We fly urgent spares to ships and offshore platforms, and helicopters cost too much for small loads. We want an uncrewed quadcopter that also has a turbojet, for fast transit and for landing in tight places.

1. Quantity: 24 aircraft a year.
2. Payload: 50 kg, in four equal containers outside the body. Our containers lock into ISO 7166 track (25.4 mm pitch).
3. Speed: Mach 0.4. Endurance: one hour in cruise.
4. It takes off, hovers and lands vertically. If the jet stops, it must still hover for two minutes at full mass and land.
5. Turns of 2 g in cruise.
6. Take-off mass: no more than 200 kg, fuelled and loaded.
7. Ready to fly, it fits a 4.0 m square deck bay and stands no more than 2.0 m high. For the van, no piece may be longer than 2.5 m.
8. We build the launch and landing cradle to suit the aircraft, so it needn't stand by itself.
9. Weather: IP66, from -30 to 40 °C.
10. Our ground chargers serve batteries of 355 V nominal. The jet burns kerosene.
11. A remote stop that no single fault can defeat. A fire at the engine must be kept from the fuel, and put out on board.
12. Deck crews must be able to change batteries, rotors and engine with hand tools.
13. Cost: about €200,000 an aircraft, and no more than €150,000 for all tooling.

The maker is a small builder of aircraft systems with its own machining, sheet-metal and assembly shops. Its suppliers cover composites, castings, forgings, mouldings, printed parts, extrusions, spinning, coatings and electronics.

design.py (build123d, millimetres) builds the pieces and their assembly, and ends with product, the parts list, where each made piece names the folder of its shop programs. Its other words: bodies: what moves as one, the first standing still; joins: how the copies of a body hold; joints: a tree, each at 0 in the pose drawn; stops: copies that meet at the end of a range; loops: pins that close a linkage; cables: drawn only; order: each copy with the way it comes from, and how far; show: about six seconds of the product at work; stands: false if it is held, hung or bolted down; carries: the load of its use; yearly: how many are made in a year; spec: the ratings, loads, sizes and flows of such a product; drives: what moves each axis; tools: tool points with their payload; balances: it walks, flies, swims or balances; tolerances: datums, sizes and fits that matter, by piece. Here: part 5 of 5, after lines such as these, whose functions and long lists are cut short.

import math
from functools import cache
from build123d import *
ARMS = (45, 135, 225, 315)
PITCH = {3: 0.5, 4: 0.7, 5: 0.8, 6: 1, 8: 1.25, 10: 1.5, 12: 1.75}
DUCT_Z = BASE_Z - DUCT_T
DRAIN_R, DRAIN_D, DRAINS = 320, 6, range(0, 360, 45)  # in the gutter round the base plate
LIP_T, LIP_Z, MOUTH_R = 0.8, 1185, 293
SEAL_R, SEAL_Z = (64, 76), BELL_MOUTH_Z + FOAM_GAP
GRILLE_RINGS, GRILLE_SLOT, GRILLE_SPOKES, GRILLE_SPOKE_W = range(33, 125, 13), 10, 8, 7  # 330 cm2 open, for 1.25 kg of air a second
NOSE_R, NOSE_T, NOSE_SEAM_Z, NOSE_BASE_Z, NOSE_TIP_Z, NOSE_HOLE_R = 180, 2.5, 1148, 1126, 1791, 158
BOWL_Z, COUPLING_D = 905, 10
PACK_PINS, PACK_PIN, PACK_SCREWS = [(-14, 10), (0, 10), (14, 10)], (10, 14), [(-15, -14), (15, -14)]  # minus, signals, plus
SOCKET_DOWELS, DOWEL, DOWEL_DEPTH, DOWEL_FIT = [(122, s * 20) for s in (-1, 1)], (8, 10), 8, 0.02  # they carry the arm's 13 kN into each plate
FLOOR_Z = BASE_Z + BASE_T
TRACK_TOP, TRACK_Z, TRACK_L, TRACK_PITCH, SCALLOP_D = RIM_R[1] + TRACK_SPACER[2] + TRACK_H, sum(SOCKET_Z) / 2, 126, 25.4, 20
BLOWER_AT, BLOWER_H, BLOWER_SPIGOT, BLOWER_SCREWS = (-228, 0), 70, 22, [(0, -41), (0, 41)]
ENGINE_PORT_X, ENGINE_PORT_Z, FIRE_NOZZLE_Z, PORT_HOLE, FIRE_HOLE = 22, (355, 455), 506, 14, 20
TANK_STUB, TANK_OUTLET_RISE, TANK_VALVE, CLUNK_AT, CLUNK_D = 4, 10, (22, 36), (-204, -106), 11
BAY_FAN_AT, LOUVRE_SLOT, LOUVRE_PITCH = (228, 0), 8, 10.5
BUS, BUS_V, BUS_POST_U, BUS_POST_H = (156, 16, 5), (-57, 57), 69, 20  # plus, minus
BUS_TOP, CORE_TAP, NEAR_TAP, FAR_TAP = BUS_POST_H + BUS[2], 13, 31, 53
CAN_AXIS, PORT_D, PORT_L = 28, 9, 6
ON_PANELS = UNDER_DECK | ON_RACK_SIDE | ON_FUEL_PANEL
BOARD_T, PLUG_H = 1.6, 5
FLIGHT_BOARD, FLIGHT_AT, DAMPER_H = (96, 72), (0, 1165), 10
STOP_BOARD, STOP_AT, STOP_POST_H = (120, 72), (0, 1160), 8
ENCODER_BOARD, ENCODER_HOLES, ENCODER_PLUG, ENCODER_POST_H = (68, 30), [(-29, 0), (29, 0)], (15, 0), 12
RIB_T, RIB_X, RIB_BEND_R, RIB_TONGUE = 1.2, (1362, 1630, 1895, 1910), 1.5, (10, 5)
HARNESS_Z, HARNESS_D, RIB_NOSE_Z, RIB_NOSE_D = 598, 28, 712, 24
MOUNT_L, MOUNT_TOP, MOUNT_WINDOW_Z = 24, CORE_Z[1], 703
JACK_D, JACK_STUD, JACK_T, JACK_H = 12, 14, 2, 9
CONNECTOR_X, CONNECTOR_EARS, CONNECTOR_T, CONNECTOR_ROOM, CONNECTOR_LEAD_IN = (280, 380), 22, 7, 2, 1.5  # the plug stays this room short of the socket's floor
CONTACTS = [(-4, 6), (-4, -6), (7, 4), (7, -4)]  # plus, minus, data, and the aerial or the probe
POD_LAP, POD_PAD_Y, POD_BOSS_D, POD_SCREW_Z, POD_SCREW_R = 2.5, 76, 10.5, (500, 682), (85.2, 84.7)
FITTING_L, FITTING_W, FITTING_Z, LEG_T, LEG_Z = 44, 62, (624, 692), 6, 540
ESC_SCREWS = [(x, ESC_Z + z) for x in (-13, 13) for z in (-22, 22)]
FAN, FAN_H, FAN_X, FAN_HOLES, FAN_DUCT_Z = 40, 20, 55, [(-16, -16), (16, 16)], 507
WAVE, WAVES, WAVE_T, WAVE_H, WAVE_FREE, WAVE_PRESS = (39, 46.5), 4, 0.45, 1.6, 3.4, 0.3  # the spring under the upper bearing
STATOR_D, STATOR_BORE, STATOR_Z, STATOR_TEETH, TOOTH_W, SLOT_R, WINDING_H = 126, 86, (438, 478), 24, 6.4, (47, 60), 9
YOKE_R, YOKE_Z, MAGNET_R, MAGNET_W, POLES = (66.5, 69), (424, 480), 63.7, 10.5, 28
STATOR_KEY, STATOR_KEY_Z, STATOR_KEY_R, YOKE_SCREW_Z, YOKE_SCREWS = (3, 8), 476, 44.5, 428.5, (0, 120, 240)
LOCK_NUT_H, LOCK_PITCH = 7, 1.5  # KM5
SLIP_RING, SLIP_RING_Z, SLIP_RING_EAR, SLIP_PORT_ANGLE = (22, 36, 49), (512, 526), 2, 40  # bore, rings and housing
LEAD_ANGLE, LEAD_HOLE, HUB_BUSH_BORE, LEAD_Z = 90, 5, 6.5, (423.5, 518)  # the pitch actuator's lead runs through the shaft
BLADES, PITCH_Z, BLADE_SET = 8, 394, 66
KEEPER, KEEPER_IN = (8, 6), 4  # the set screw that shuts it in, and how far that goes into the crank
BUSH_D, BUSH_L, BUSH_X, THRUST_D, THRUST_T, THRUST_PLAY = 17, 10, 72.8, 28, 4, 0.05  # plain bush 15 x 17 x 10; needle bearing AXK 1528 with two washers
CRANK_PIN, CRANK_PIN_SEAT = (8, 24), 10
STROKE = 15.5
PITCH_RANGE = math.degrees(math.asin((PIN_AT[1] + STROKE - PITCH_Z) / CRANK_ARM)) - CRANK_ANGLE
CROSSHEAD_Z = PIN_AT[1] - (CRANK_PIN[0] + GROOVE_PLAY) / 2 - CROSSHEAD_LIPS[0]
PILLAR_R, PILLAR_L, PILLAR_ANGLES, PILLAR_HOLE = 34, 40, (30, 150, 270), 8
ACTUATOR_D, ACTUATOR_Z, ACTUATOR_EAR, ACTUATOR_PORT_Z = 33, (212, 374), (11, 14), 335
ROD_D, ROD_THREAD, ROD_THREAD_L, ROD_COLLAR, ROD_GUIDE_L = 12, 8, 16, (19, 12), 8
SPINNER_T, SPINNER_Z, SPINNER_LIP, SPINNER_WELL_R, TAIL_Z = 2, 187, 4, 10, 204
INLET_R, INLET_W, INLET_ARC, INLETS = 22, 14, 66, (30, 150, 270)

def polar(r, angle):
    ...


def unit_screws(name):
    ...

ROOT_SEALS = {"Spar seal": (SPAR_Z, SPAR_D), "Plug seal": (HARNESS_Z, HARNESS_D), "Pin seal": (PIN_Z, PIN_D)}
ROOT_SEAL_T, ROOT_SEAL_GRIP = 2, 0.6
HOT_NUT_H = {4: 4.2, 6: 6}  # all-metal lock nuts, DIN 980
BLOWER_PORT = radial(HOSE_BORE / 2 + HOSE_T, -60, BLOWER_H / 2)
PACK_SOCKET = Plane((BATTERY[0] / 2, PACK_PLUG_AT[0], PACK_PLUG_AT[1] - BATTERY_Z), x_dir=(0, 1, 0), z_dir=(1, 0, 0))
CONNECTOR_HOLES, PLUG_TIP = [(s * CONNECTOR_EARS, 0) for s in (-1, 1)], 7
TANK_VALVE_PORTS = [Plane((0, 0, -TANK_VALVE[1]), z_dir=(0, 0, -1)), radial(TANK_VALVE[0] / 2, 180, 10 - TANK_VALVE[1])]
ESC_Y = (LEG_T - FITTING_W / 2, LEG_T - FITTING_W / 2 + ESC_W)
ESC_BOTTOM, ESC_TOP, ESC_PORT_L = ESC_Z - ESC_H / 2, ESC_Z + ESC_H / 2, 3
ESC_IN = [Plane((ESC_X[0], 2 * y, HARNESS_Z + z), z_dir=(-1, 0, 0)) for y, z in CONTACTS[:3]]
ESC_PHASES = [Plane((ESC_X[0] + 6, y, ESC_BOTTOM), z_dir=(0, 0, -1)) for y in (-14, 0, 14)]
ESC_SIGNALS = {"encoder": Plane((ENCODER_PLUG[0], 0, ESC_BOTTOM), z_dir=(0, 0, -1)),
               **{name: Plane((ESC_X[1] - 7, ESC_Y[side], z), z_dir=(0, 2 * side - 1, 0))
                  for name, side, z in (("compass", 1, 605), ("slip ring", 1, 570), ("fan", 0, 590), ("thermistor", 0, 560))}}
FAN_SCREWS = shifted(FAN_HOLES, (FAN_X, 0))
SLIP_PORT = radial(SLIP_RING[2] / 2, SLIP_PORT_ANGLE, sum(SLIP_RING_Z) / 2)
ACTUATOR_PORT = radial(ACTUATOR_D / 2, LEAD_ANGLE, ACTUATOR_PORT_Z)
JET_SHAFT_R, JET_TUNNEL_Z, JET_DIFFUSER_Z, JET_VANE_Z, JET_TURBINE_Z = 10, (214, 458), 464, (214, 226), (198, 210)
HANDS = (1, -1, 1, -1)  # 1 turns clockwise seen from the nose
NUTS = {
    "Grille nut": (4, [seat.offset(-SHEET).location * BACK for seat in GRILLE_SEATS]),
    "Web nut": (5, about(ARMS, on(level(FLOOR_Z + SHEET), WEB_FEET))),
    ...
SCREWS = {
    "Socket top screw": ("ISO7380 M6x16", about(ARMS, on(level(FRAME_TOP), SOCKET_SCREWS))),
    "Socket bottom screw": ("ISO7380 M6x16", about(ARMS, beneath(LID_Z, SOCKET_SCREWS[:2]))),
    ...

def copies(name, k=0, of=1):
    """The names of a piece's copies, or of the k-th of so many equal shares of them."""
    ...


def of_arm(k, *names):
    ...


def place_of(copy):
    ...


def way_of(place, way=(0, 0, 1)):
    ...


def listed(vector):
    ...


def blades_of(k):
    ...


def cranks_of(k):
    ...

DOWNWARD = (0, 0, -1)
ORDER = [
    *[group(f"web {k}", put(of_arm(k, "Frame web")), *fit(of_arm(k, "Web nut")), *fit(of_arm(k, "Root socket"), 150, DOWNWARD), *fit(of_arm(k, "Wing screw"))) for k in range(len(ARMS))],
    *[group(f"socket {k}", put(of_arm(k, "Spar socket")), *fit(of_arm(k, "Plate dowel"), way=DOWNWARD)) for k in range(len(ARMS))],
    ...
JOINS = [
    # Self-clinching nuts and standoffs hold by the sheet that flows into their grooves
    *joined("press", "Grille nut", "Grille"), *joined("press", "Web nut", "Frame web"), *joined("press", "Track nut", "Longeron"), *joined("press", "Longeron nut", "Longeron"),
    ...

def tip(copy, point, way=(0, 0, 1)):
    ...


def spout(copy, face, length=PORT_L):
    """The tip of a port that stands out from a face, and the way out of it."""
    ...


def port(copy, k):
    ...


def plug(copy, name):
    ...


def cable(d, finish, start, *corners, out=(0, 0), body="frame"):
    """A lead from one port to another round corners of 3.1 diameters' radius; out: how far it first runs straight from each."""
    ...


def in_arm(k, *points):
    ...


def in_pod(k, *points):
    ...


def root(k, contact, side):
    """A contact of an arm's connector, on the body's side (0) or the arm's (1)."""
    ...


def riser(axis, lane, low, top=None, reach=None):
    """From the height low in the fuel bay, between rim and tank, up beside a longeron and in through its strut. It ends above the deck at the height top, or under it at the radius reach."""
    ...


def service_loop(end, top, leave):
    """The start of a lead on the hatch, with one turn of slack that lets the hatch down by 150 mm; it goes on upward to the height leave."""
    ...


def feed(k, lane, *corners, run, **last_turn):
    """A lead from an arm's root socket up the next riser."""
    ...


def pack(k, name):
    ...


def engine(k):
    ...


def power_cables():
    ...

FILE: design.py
def control_cables():
    stop, flight, ecu = "Stop board-1", "Flight board-1", "Engine controller-1"
    # 24 V
    yield cable(4, "red", plug(stop, "J1"), (3, 128, 1113), (3, 128, 1093), port("Converter-1", 3), out=(19, 85))
    yield cable(4, "red", port("Backup battery-1", 2), (0, 127, 1129), (-3, 128, 1111), (-3, 128, 1092), (-20, 60, 1051), port("Converter-1", 2), out=(15, 6))
    yield cable(4, "red", port("Backup battery-1", 0), plug(stop, "J2"), out=(36, 7))
    yield cable(4, "grey", plug(stop, "J3"), (-101, 98, 1211), (-145, -29, 1209), (-125, -84, 1204), plug(flight, "J1"), out=(24, 21))
    yield cable(5, "red", port(ecu, 0), *riser(180, "thick", 656, top=1127), (-107, 100, 1210), port("Backup battery-1", 1), out=(42, 26))
    yield cable(5, "blue", port(ecu, 5), (82, -205, 582), *riser(0, "thick", 671, top=1120), (100, 110, 1161), plug(stop, "J5"), out=(19, 24))
    # The two stop chains
    yield cable(3, "red", port("Safety socket-1", 0), *riser(0, "thin", 669, top=1116), (116, 92, 1145), plug(stop, "J8"), out=(2, 26))
    yield cable(3, "blue", plug(stop, "J9"), (2, 133, 1177), (8.5, 130.5, 1280), port("Stop receiver-1", 0), out=(7, 10))
    yield cable(3, "blue", plug(stop, "J6"), (97, 105, 1108), (128, 0, 1123), (128, 0, 1085), (89, 12, 1051), port("Contactor-1", 2), out=(16, 16))
    yield cable(3, "blue", plug(stop, "J7"), (94, 122, 1190), pack(1, "coil"), out=(10, 13))
    yield cable(3, "red", port("Safety socket-1", 1), *riser(90, "thin", 680, top=1113), plug(stop, "J11"), out=(4, 12))
    yield cable(3, "blue", plug(stop, "J10"), (-9.5, 132, 1284), port("Stop receiver-2", 0), out=(9, 14))
    yield cable(3, "blue", plug(stop, "J13"), (-127, 85, 1134), (-128, 0, 1125), (-128, 0, 1095), (-96, -11, 1063), port("Contactor-2", 2), out=(17, 16))
    yield cable(3, "blue", plug(stop, "J12"), (-112, 102, 1195), pack(2, "coil"), out=(16, 12))
    # Fire loop
    yield cable(3, "red", port("Extinguisher-1", 1), *riser(180, "thin", 659, top=1117), (-115, 42, 1124), (-94, 117, 1147), (-30, 124, 1164), plug(stop, "J4"), out=(19, 10))
    yield cable(3, "red", port("Extinguisher-1", 2), tip("Fire detector-1", (0, 0, 10)), out=(17, 7))
    yield cable(3, "red", port("Extinguisher-1", 3), port("Bay detector-1", 0), out=(19, 31))
    # Data and aerials
    yield feed(0, "data", (-22, 103, 1115), (105, 101, 1114), (103, -107, 1139), plug(flight, "J2"), run=19, top=1133)
    yield feed(0, "aerial", (105, 94, 1121), (153, -3, 1127), (101, -96, 1128), (44, -118, 1130), plug(flight, "J10"), run=11, top=1118)
    yield feed(1, "data", (-150, 0, 1129), (-101, -98, 1165), plug(flight, "J3"), run=40, top=1113)
    yield feed(1, "aerial", (-110, -94, 1181), port("Radio-1", 1), run=19, top=1136)
    yield feed(2, "data", plug(flight, "J4"), run=20, top=1115)
    yield feed(2, "aerial", port("Radio-1", 2), run=10, top=1112)
    yield feed(3, "data", (112, -92, 1168), plug(flight, "J5"), run=28, top=1118)
    yield feed(3, "aerial", (117, -82, 1203), port("Radio-1", 3), run=16, top=1116)
    yield cable(3, "grey", pack(1, "monitor"), (92, -120, 1195), plug(flight, "J12"), out=(14, 10))
    yield cable(3, "grey", pack(2, "monitor"), (-101, -112, 1211), plug(flight, "J11"), out=(18, 11))
    yield cable(3, "grey", plug(flight, "J7"), port("Navigator-1", 0), out=(9, 12))
    yield cable(3, "grey", plug(flight, "J8"), (-34, -122, 1135), (-102, -96, 1144), (-104, 93, 1173), (-20, 147, 1223), port("Vision computer-1", 1), out=(8, 9))
    yield cable(3, "grey", plug(flight, "J9"), port("Radio-1", 0), out=(34, 9))
    yield cable(3, "grey", *service_loop(port("Camera-1", 0), 340, 358), *riser(270, "thin", 667, top=1120), (106, -93, 1116), (129, 86, 1154), port("Vision computer-1", 0), out=(0, 20))
    yield cable(5, "grey", port(ecu, 9), *riser(270, "thick", 674, top=1112), plug(flight, "J6"), out=(10, 14))
    # What the engine controller works and reads
    yield cable(5, "yellow", port(ecu, 4), engine(3), out=(39, 84))
    yield cable(4, "yellow", port(ecu, 7), (-37, -229, 531), engine(2), out=(9, 79))
    yield cable(3, "blue", port("Fuel pump-1", 3), port(ecu, 1), out=(12, 9))
    yield cable(3, "blue", spout("Tank valve-1", TANK_VALVE_PORTS[1]), port(ecu, 8), out=(5, 9))
    yield cable(3, "blue", port("Fuel valve-1", 2), port(ecu, 2), out=(10, 34))
    yield cable(3, "blue", port("Fuel valve-2", 2), port(ecu, 3), out=(11, 19))
    yield cable(4, "red", spout("Blower-1", BLOWER_PORT), (-119, -213, 395), port(ecu, 10), out=(4, 13))
    yield cable(3, "red", tip("Bay fan-1", (0, -FAN / 2, FAN_H / 2), (0, -1, 0)), (72, -230, 492), (-44, -238, 546), port(ecu, 11), out=(6, 3))
    yield cable(3, "grey", *service_loop(port("Radar altimeter-1", 0), 340, 428), (-72, -217, 534), port(ecu, 6), out=(0, 5))
    yield cable(3, "white", *service_loop(port("Wake switch-1", 0), 334, 398), port(ecu, 12), out=(0, 27))


def fuel_lines():
    def hose(copy):
        return tip(copy, (0, 0, -16), DOWNWARD)
    clunk = tip("Clunk-1", (CLUNK_D / 2, 0, 0), (1, 0, 0))
    yield cable(7, "clear", tip("Tank outlet-1", (0, 0, TANK_OUTLET_RISE)), (-60, -200, 740), clunk, out=(24, 30))
    yield cable(8, "clear", spout("Tank valve-1", TANK_VALVE_PORTS[0]), port("Header tank-1", 0), out=(42, 18))
    yield cable(8, "clear", port("Header tank-1", 1), port("Fuel filter-1", 0), out=(30, 44))
    yield cable(8, "clear", port("Fuel filter-1", 1), port("Fuel pump-1", 0))
    for k in (0, 1):
        yield cable(6, "clear", port("Fuel pump-1", 1 + k), port(f"Fuel valve-{k + 1}", 0), out=(20, 27))
        yield cable(6, "clear", port(f"Fuel valve-{k + 1}", 1), engine(k), out=(22, 0))
    yield cable(8, "clear", hose("Tank standpipe-1"), (100, -262, 500), tip("Fill coupling-1", (0, 0, 10)), out=(85, 130))
    yield cable(8, "clear", hose("Vent standpipe-1"), (-60, 294, 596), (-120, 270, 480), tip("Vent valve-1", (0, 0, 10)), out=(72, 130))
    outlet, nozzle = port("Extinguisher-1", 0), tip("Fire nozzle-1", (0, 0, 10))
    yield cable(4, "red", outlet, nozzle, out=(FIRE_NOZZLE_Z - outlet[0].Z, CAN_AXIS - 10))


def arm_cables(k):
    def controller(face):
        return spout(f"Motor controller-{k + 1}", face, ESC_PORT_L)

    def winding(x, y):
        return tip(f"Winding-{k + 1}", (x, y, STATOR_Z[1] + WINDING_H))

    for contact, (d, colour) in enumerate(((7, "orange"), (7, "black"), (5, "grey"))):
        y, z = CONTACTS[contact]
        yield cable(d, colour, root(k, contact, 1), *in_arm(k, (RIB_X[-1] + 10, y, HARNESS_Z + z)), controller(ESC_IN[contact]), out=(0, 8))
    round_spar = [(391, 20, 601), (391, 27.3, 645), (391, 27.3, 672), (391, 14, 696), (391, 0, MOUNT_WINDOW_Z)]
    yield cable(3, "black", root(k, 3, 1), *in_arm(k, *round_spar), tip(f"Rod socket-{k + 1}", (0, 0, -JACK_STUD), DOWNWARD), out=(11, MOUNT_TOP - JACK_STUD - MOUNT_WINDOW_Z))
    for face, colour in zip(ESC_PHASES, ("red", "yellow", "blue")):
        yield cable(6, colour, controller(face), winding(-51, face.origin.Y), out=(10, 22))
    yield cable(3, "grey", controller(ESC_SIGNALS["encoder"]), tip(f"Encoder board-{k + 1}", (*ENCODER_PLUG, BOARD_T + PLUG_H)))
    yield cable(3, "grey", controller(ESC_SIGNALS["compass"]), port(f"Compass-{k + 1}", 0), out=(14, 14))
    yield cable(3, "white", controller(ESC_SIGNALS["thermistor"]), winding(45, -28), out=(14, 30))
    yield cable(3, "red", controller(ESC_SIGNALS["fan"]), tip(f"Fan-{k + 1}", (0, -FAN / 2, FAN_H / 2), (0, -1, 0)), out=(12, 18))
    yield cable(3, "red", controller(ESC_SIGNALS["slip ring"]), spout(f"Slip ring case-{k + 1}", SLIP_PORT, ESC_PORT_L), out=(12, 22))
    through_shaft = [(*polar(r, LEAD_ANGLE), z) for r, z in ((PILLAR_R, ACTUATOR_PORT_Z), (PILLAR_R, LEAD_Z[0]), (0, LEAD_Z[0]), (0, LEAD_Z[1]))]
    rings = tip(f"Motor shaft-{k + 1}", (*polar(SLIP_RING[0] / 2, LEAD_ANGLE), LEAD_Z[1]), polar(-1, LEAD_ANGLE))
    yield cable(3, "red", spout(f"Actuator case-{k + 1}", ACTUATOR_PORT), *in_pod(k, *through_shaft), rings, body=ROTORS[k])


ROTORS, PITCHES = ([f"{name} {k + 1}" for k in range(len(ARMS))] for name in ("rotor", "pitch"))
CABLES = [*power_cables(), *control_cables(), *fuel_lines(), *[lead for k in range(len(ARMS)) for lead in arm_cables(k)]]


def made(material, finish, *names):
    return {name: {"folder": name.lower().replace(" ", "_"), "material": material, "finish": finish} for name in names}


def bought(what, grams, finish, *threads, **more):
    return {"bought": what, "grams": grams, "finish": finish, **({"threads": list(threads)} if threads else {}), **more}


def thread(d, start, way, length, male=False, pitch=None):
    return {"male": male, "d": d, "pitch": pitch or PITCH[d], "from": listed(start), "to": listed(Vector(start) + Vector(way) * length)}


def unit_piece(name, what, grams, finish):
    return {name: bought(what, grams, finish, *[thread(4, (*p, 0), (0, 0, 1), 8) for p in unit_screws(name) if name not in ON_PANELS])}


def post_threads(d, length):
    return thread(d, (0, 0, 0), DOWNWARD, 6, True), thread(d, (0, 0, length), DOWNWARD, 9)


SOFT_AL, BAR_AL, HARD_AL, STAINLESS = "aluminium 5052-H32", "aluminium 6061-T6", "aluminium 7075-T6", "stainless steel 304"
BLACK, LIGHT = "#26262a paint", "#c4c7c5 paint"
TURBOJET = "turbojet 784 N thrust, 61500 rpm, with starter motor, 2 kW generator, igniter, speed and exhaust sensors"
STATOR = "frameless outrunner stator 126 x 40, 24 slots, 355 V 20 kW peak, potted, with thermistor"
ACTUATOR = "linear actuator 24 V 60 W, 4500 N, self-locking lead screw, with position sensor and CAN driver"
SLIP = "through-bore slip ring 22 mm, 4 ways, 24 V 5 A, 6000 rpm"
SAFETY = "two-pole safety plug and socket 24 V 5 A, screw-locked, IP67"
COUPLING_THREAD = thread(COUPLING_D, (0, 0, 0), DOWNWARD, 9, True, 1)
ROD_THREADS = thread(JACK_D, (0, 0, 0), (0, 0, 1), JACK_H + 2, pitch=1)
PIECES = {
    **made(SOFT_AL, BLACK, "Duct", "Liner", "Centre bowl", "Base plate", "Sensor hatch"),
    **made(SOFT_AL, "aluminium", "Intake lip", "Avionics deck", "Bracket ring", "Flight panel", "Stop panel", "Rack side", "Battery clamp", "Frame web", "Longeron", "Fuel panel",
           "Pod deck", "Grille", "Rib", "Stringer"),
    "Arm skin": {**made(SOFT_AL, LIGHT, "Arm skin")["Arm skin"], "flexible": True},
    **made(BAR_AL, "aluminium", "Engine rail", "Collar ring", "Root rib", "Antenna mount", "Tip fitting", "Motor base", "Bearing spacer"),
    **made("aluminium 6063-T6", "aluminium", "Strut", "Deck bracket", "Frame rim", "Cargo track"),
    **made(HARD_AL, "aluminium", "Spar socket", "Lower plate", "Upper plate", "Spar", "Spar sleeve", "Twist pin", "Motor bell", "Crank", "Crank CCW", "Crosshead"),
    **made(HARD_AL, LIGHT, "Hub"),
    **made(HARD_AL, "#1b1b1d paint", "Blade CW", "Blade CCW"),
    **made(STAINLESS, "stainless steel", "Exhaust collar", "Nozzle", "Engine strap"),
    **made("stainless steel 303", "stainless steel", "Motor shaft"),
    **made("titanium grade 2", "titanium", "Firewall", "Firewall lid"),
    **made("copper", "copper", "Busbar"),
    **made("PA6", "#38383b plastic", "Nose cone"),
    **made("HDPE", "#e6e2d2 plastic", "Fuel tank"),
    **made("ASA", "#c4c7c5 plastic", "Pod shell", "Pod cover", "Spinner"),
    **made("rubber EPDM", "#26262a rubber", "Root fairing"),
    **made("felt", "white felt", "Battery pad"),
    **made("foam", "dark grey foam", "Tank pad", "Intake seal", "Service gasket"),  # closed-cell nitrile
    **made("foam", "white foam", "Root core", "Arm core"),  # rigid closed-cell core foam
    **made("FR4", "green plastic", "Flight board", "Stop board", "Encoder board"),
    **{name: {"bought": standard, "finish": "stainless steel"} for name, (standard, _) in SCREWS.items()},
    **{name: {"bought": f"CLINCH M{d}", "finish": "stainless steel"} for name, (d, _) in NUTS.items()},
    "Blade pin": bought("hardened dowel ISO 8734 6 x 28, type C, stainless", 6, "stainless steel", material="stainless steel 420"),
    "Pin keeper": {"bought": "ISO4026 M{}x{}".format(*KEEPER), "finish": "stainless steel"},
    "Bay fan nut": {"bought": "ISO4032 M3", "finish": "stainless steel"},
    "Strap nut": bought("all-metal lock nut DIN 980 M6", 3, "stainless steel", thread(6, (0, 0, 0), (0, 0, 1), HOT_NUT_H[6])),
    **dict.fromkeys(("Nozzle nut", "Flap nut"), bought("all-metal lock nut DIN 980 M4", 1, "stainless steel", thread(4, (0, 0, 0), (0, 0, 1), HOT_NUT_H[4]))),
    "Rod nut": {"bought": f"ISO4032 M{ROD_THREAD}", "finish": "stainless steel"},
    "Coupling nut": {"bought": "ISO4035 M10x1", "finish": "stainless steel"},
    "Board standoff": {"bought": f"STANDOFF M3x{STOP_POST_H}"},
    **{name: {"bought": f"ISO2338 {d}x{length}", "finish": "stainless steel"}
       for name, (d, length) in (("Foot dowel", (4, 14)), ("Stator key", STATOR_KEY), ("Plate dowel", DOWEL), ("Crank pin", CRANK_PIN))},
    "Bearing inner": {"bought": "BEARING 6005"},
    "Bearing outer": {"bought": "BEARING 6005"},
    "Wave spring": bought(f"wave spring for a 47 mm bearing, {WAVES} waves, {WAVE_FREE} free, 130 N at {WAVE_H}", 2, "steel", material="spring steel", flexible=True),
    "Blade bush": bought("wrapped plain bush 15 x 17 x 10, PTFE on steel", 4, "steel"),
    "Thrust bearing": bought("needle thrust bearing AXK 1528 with two washers AS 1528", 10, "steel"),
    "Engine casing": bought(TURBOJET, 4200, "stainless steel"),
    "Engine core": bought(TURBOJET, 2600, "aluminium"),
    "Engine combustor": bought(TURBOJET, 1100, "#9a6a45 paint"),
    "Engine spool": bought(TURBOJET, 1550, "steel"),
    "Stator": bought(STATOR, 1210, "blackened steel"),
    "Winding": bought(STATOR, 640, "copper"),
    "Magnet ring": bought("frameless outrunner rotor 138 x 56, 28 bonded magnets", 730, "steel"),
    "Encoder magnet": bought("encoder magnet 6 x 2.5, diametric, in an 18 mm holder", 5, "aluminium"),
    "Lock nut": bought("bearing lock nut KM5, M25x1.5, with locking insert", 25, "steel", thread(25, (0, 0, 0), (0, 0, 1), LOCK_NUT_H, pitch=LOCK_PITCH)),
    "Slip ring case": bought(SLIP, 40, "black plastic"),
    "Slip ring": bought(SLIP, 30, "brass"),
    "Actuator case": bought(ACTUATOR, 500, "#30343a paint", thread(6, (0, 0, TAIL_Z), (0, 0, 1), 13)),
    "Actuator rod": bought(ACTUATOR, 60, "steel", thread(ROD_THREAD, (0, 0, CROSSHEAD_Z + ROD_THREAD_L), DOWNWARD, ROD_THREAD_L, True)),
    "Motor controller": bought("three-phase motor controller 500 V 80 A, reversing, with heat sink, 24 V output and CAN", 540, "#30343a paint",
                               *[thread(4, (x, ESC_Y[0], z), (0, 1, 0), 9) for x, z in ESC_SCREWS], *[thread(3, (*p, ESC_TOP), DOWNWARD, 8) for p in FAN_SCREWS]),
    **dict.fromkeys(("Fan", "Bay fan"), bought("fan 40 x 20, 24 V 8 W, IP68", 35, "black plastic")),
    "Blower": bought("in-line blower 63 mm, 24 V 70 W, 60 l/s at 500 Pa, brushless, IP68", 210, "black plastic", *[thread(4, (*p, 0), (0, 0, 1), 8) for p in BLOWER_SCREWS]),
    "Cooling hose": bought("silicone air hose 63 mm with 90 degree elbow, for 260 C", 130, "red rubber", material="silicone"),
    "Hose clip": bought("worm-drive hose clip 50 to 70 x 9", 20, "stainless steel"),
    "Fire flap": bought("sprung non-return flap 63 mm, all stainless steel, on a saddle for a 328 mm wall", 90, "stainless steel"),
    "Pod standoff": bought("hex standoff M4 x 45, male and female", 5, "aluminium", *post_threads(4, POD_PAD_Y - FITTING_W / 2)),
    "Pillar": bought("hex standoff M5 x 40, male and female", 17, "stainless steel", *post_threads(5, PILLAR_L)),
    "Encoder post": bought("hex standoff M3 x 12, male and female", 2, "stainless steel", *post_threads(3, ENCODER_POST_H)),
    "Damper": bought("vibration damper M3, 8 x 10, female at both ends", 2, "blue plastic", thread(3, (0, 0, 0), (0, 0, 1), DAMPER_H)),
    **{name: bought(f"busbar insulator M5 x {height}, 1000 V", 12, "red plastic", thread(5, (0, 0, 0), (0, 0, 1), height)) for name, height in (("Insulator", BUS_POST_H), ("Fuse post", BUS_TOP))},
    "Arm fuse": bought("fuse 500 V DC 80 A with bolt tabs", 35, "white plastic"),
    "Battery": bought("lithium battery 96S 355 V 5 Ah 150 A, with protection, precharge, a contactor in its minus pole, CAN monitor and thermistors", 10000, "#27508c plastic",
                      *[thread(5, PACK_SOCKET.from_local_coords(p), -PACK_SOCKET.z_dir, 12) for p in PACK_SCREWS]),
    "Battery plug": bought("screw-down battery plug 500 V 200 A, with signal contacts", 110, "orange plastic"),
    "Root socket": bought("sealed keyed socket 500 V, 2 x 80 A, data and coaxial contacts", 35, "black plastic", *[thread(4, (*p, 0), DOWNWARD, CONNECTOR_T) for p in CONNECTOR_HOLES]),
    "Root plug": bought("sealed keyed plug 500 V, 2 x 80 A, data and coaxial contacts", 70, "black plastic"),
    "Rod socket": bought("sealed bulkhead jack M12", 15, "stainless steel", thread(JACK_D, (0, 0, 0), DOWNWARD, JACK_STUD, True), thread(JACK_D, (0, 0, JACK_T), (0, 0, 1), JACK_H, True, 1)),
    "Antenna": bought("rod antenna 28 x 183 with sealed M12 plug", 70, LIGHT, ROD_THREADS),
    "Pitot probe": bought("pitot-static probe 24 V 10 W with pressure sensors, de-icing and CAN", 90, LIGHT, ROD_THREADS),
    "Fill coupling": bought("self-sealing bulkhead fuel coupling M10x1", 10, "stainless steel", COUPLING_THREAD),
    "Vent valve": bought("tank vent valve M10x1 with vacuum breaker and flame arrester", 10, "stainless steel", COUPLING_THREAD),
    "Breather": bought("breather drain M10x1, IP66", 9, "stainless steel", COUPLING_THREAD),
    "Fire nozzle": bought("extinguisher nozzle M10x1", 9, "stainless steel", COUPLING_THREAD),
    "Fire detector": bought("fire detector M10x1, two thermal switches that close at 300 C", 18, "stainless steel", COUPLING_THREAD),
    "Nose band": bought("self-adhesive closed-cell foam tape 6 x 3.2", 3, "dark grey foam", material="foam"),
    "Duct band": bought("self-adhesive closed-cell foam tape 6 x 3", 5, "dark grey foam", material="foam"),
    "Tank outlet": bought("spin-weld tank fitting M10x1", 6, "black plastic", thread(COUPLING_D, (0, 0, -TANK_STUB), DOWNWARD, 16 - TANK_STUB, True, 1), material="HDPE"),
    "Tank valve": bought("solenoid valve M10x1, 24 V 3 W, normally shut", 60, "brass", thread(COUPLING_D, (0, 0, 0), DOWNWARD, 14, pitch=1)),
    "Clunk": bought("fuel pick-up clunk 11 mm", 5, "brass"),
    "Tank standpipe": bought("spin-weld tank fitting with standpipe", 12, "black plastic", material="HDPE"),
    "Vent standpipe": bought("spin-weld tank fitting with standpipe and float valve", 14, "black plastic", material="HDPE"),
    "Strut seal": bought("multiple cable seal 20 mm for six leads, IP68", 2, "black rubber", material="rubber FKM"),
    **{name: bought(f"rubber grommet {d} x {d + 2 * ROOT_SEAL_T}", d // 12, "black rubber", material="rubber NBR") for name, (_, d) in ROOT_SEALS.items()},
    "Firewall seal": bought("L-section sealing ring for a 328 mm wall", 30, "black rubber", material="rubber FKM"),
    "Throat seal": bought("L-section sealing ring for a 185 mm wall", 22, "black rubber", material="rubber FKM"),
    "Track spacer": bought("round spacer 6.4 x 12 x 30", 7, "aluminium"),
    "Track cover": bought("cover strip for ISO 7166 track, 126 long", 13, "#26262a rubber", material="rubber NBR"),
    "Access plug": bought("blind grommet 20", 2, "black rubber", material="rubber NBR"),
    "Power bush": bought("rubber grommet 10 x 14", 1, "black rubber", material="rubber EPDM"),
    "Generator bush": bought("firewall grommet 5 x 14", 2, "red rubber", material="rubber FKM"),
    "Hub bush": bought("rubber sleeve grommet 6.5 x 8", 0.5, "black rubber", material="rubber EPDM"),
    "Lead bush": bought("rubber grommet 5 x 12", 1, "black rubber", material="rubber EPDM"),
    **dict.fromkeys(("Rib bush", "Deck bush"), bought("rubber grommet 24 x 28", 1, "black rubber", material="rubber EPDM")),
    "Spinner cushion": bought("rubber washer 12 x 18 x 6, 40 Shore A", 1, "black rubber", material="rubber EPDM"),
    "Firewall bush": bought("firewall grommet 6.5 x 14", 2, "red rubber", material="rubber FKM"),
    "Spinner washer": bought("large washer ISO 7093 M6", 3, "stainless steel"),
    "Safety plug": bought(SAFETY, 12, "red plastic"),
    **unit_piece("Safety socket", SAFETY, 30, "black plastic"),
    **unit_piece("Wake switch", "push button 24 V 1 A, IP67, with bracket", 15, "black plastic"),
    **unit_piece("Stop receiver", "flight termination receiver 24 V 1 W, with aerial and two latching relays in series", 55, "red paint"),
    **unit_piece("Fuse", "fuse 500 V DC 150 A in its holder", 110, "white plastic"),
    **unit_piece("Converter fuse", "fuse 500 V DC 3 A in its holder", 25, "white plastic"),
    **unit_piece("Charger fuse", "fuse 500 V DC 10 A in its holder", 25, "white plastic"),
    **unit_piece("Contactor", "contactor 500 V 200 A with mirror contact, coil 24 V 2 W", 380, "black plastic"),
    **unit_piece("Charger", "isolated charger 2 kW, three-phase generator in, 403 V 5 A out", 600, "aluminium"),
    **unit_piece("Converter", "isolated converter 250 to 450 V in, 24 V 240 W out", 320, "aluminium"),
    **unit_piece("Backup battery", "lithium battery 24 V 1.8 Ah, with charger, protection, thermistor and on/off switch", 290, "#27508c plastic"),
    **unit_piece("Radar altimeter", "phased radar altimeter 24 V 4 W", 130, "grey plastic"),
    **unit_piece("Camera", "camera 24 V 2 W", 50, "black plastic"),
    **unit_piece("Header tank", "air-trap header tank 0.18 l with bracket", 70, "#e6e2d2 plastic"),
    **unit_piece("Fuel filter", "kerosene filter with bracket", 35, "aluminium"),
    **unit_piece("Fuel pump", "kerosene gear pump 24 V 60 W, 2.5 l/min", 260, "aluminium"),
    **unit_piece("Fuel valve", "solenoid valve 24 V 3 W, normally shut", 55, "brass"),
    **unit_piece("Engine controller", "turbojet controller 24 V", 150, "black plastic"),
    **unit_piece("Extinguisher", "extinguisher 0.25 kg with electric release and two outlets", 560, "red paint"),
    **unit_piece("Bay detector", "fire detector with bracket, two thermal switches that close at 150 C", 20, "stainless steel"),
    **unit_piece("Navigator", "inertial and satellite navigator 24 V 3 W", 140, "orange paint"),
    **unit_piece("Vision computer", "vision computer 24 V 15 W", 220, "aluminium"),
    **unit_piece("Radio", "three-aerial mesh radio 24 V 10 W", 170, "aluminium"),
    **unit_piece("Compass", "satellite receiver and compass, CAN", 25, "black plastic"),
}

TURNING = ("Hub", "Motor shaft", "Motor bell", "Magnet ring", "Bearing inner", "Bearing spacer", "Lock nut", "Slip ring", "Encoder magnet", "Bell screw", "Rotor bolt", "Yoke screw",
           "Trim screw", "Blade bush", "Hub bush", "Thrust bearing", "Pillar", "Actuator case", "Actuator screw", "Spinner", "Spinner cushion", "Spinner washer", "Spinner screw")
BODIES = {"frame": ["Lower plate-1"], "spool": ["Engine spool-1"]}
JOINTS, LOOPS, STOPS = [{"name": "spool", "type": "hinge", "on": "frame", "moves": "spool", "at": [0, 0, JET_DIFFUSER_Z], "axis": [0, 0, 1]}], [], []
for k, (rotor, pitch, hand) in enumerate(zip(ROTORS, PITCHES, HANDS)):
    centre = listed(*in_pod(k, (0, 0, PITCH_Z)))
    BODIES[rotor], BODIES[pitch] = of_arm(k, *TURNING), of_arm(k, "Crosshead", "Lead bush", "Actuator rod", "Rod nut")
    JOINTS += [{"name": rotor, "type": "hinge", "on": "frame", "moves": rotor, "at": centre, "axis": [0, 0, -hand]},
               {"name": pitch, "type": "slide", "on": rotor, "moves": pitch, "at": centre, "axis": [0, 0, 1], "range": [0, STROKE]}]
    STOPS += [{"joint": pitch, "at": end, "between": of_arm(k, "Actuator rod", "Actuator case")} for end in (0, STROKE)]
    for n, (blade, crank, pin, *pinning) in enumerate(zip(blades_of(k), cranks_of(k), *(of_arm(k, name) for name in ("Crank pin", "Blade pin", "Pin keeper")))):
        name, outward = f"blade {k + 1}{'abcdefgh'[n]}", way_of(place_of(blade), (1, 0, 0))
        BODIES[name] = [blade, crank, pin, *pinning]
        JOINTS.append({"name": name, "type": "hinge", "on": rotor, "moves": name, "at": listed(tip(blade, (BUSH_X + BUSH_L / 2, 0, 0))[0]), "axis": listed(outward * hand),
                       "range": [0, round(PITCH_RANGE, 1)]})
        LOOPS.append({"between": [pitch, name], "type": "slot", "at": listed(tip(pin, (0, 0, CRANK_PIN[1] - 3))[0]), "axis": listed(outward), "along": listed(outward.rotate(Axis.Z, 90))})


def spin(turns, jet, stroke):
    return {**{name: 360 * turns for name in ROTORS}, "spool": 360 * jet, **{name: stroke for name in PITCHES}}


product = {
    "name": "Huntress turbojet quadcopter",
    "yearly": 24,
    "pieces": PIECES,
    "bodies": BODIES,
    "joints": JOINTS,
    "loops": LOOPS,
    "stops": STOPS,
    # At 178 kg it hovers on the jet's 784 N and 18 N m at each rotor. Without the jet it asks 32 N m, which the motors bear for the two minutes of a landing.
    # That landing takes 2.4 of the batteries' 3.55 kWh, which the autopilot keeps back. The rest gives 2.4 minutes of hover, and the generator restores it in 35.
    "drives": [*[{"joint": name, "by": of_arm(k, "Stator", "Magnet ring"), "rated": 22, "peak": 38, "speed": 36000, "brake": False} for k, name in enumerate(ROTORS)],
               # The blades' twist asks 4000 N at 4700 rpm and 6500 N at 6000; the screw holds the pitch without power
               *[{"joint": name, "by": of_arm(k, "Actuator case", "Actuator rod"), "rated": 4500, "peak": 7000, "speed": 3, "brake": False} for k, name in enumerate(PITCHES)],
               # The torque is the starter's and the speed the turbine's
               {"joint": "spool", "by": ["Engine casing-1", "Engine spool-1"], "rated": 0.5, "peak": 1, "speed": 369000, "brake": False}],
    # The payload hangs on the four tracks, in containers that balance about this point
    "tools": [{"on": "Lower plate-1", "at": [0, 0, TRACK_Z], "payload_kg": 50}],
    "balances": True,
    # It has no legs: on the ground a launch cradle holds it by the arms
    "stands": False,
    "joins": JOINS,
    # The frame is first screwed up in a jig, and its dowel holes are drilled and reamed through plate and socket at once; the pieces stay together as a marked set
    "tolerances": {"together": [[plate, "Spar socket"] for plate in ("Lower plate", "Upper plate")]},
    "cables": CABLES,
    "order": ORDER,
    # The payload in the hover, and in level flight
    "carries": [{"on": copies("Cargo track"), "newtons": 490}, {"on": copies("Cargo track"), "newtons": 490, "way": [0, -1, 0]}],
    "show": [{"move": spin(2, 6, STROKE / 2), "seconds": 2.7, "steady": True}, {"move": spin(6, 12, STROKE), "seconds": 2.7, "steady": True},
             {"move": spin(5.5, 13, STROKE), "seconds": 0.8}],
    # Dry mass, an estimate: 165 kg at take-off, less 50 kg of payload and 21 kg of fuel. In metal it weighs 107 kg, and takes off at 178 with both.
    # IP66: the nose closes on foam, its leads pass seals, and it breathes through a drain. Fuel bay, engine bay and pods are swept by air; what is in them is sealed or potted
    "spec": {"grams": 94000, "size": [None, None, NOSE_TIP_Z], "volts": 355, "ip": 66,
             # A rotor's full thrust; the four arms are alike
             "loads": [{"on": "Hub-1", "newtons": 500, "way": [0, 0, 1]}],
             # Estimates, with the blower's 60 l/s sweeping the engine bay
             "hot": {"Engine casing-1": 250, "Nozzle-1": 400, "Exhaust collar-1": 90},
             # The engine's air, and the air that sweeps the engine bay, the fuel bay, a controller and a motor
             "flows": [{"of": "air", "in": [*polar(240, 45), LIP_Z - 20], "out": [*polar(45, 45), SEAL_Z + 6], "bore": GRILLE_SLOT - 1},
                       {"of": "air", "in": [BLOWER_AT[0], 0, FLOOR_Z + BLOWER_H + 40], "out": [80, 0, 20], "bore": 20},
                       {"of": "air", "in": [*BAY_FAN_AT, FLOOR_Z + FAN_H + 10], "out": [*polar(DRAIN_R, DRAINS[0]), DUCT_Z - 4], "bore": DRAIN_D - 2},
                       {"of": "air", "in": listed(*in_pod(0, (FAN_X, 0, ESC_TOP + FAN_H + 10))), "out": listed(*in_pod(0, (73, 0, YOKE_Z[1]))), "bore": 3},
                       {"of": "air", "in": listed(*in_pod(0, (*polar(INLET_R, INLETS[0]), SPINNER_Z + 6))), "out": listed(*in_pod(0, (73, 0, YOKE_Z[1]))), "bore": 4}]},
}
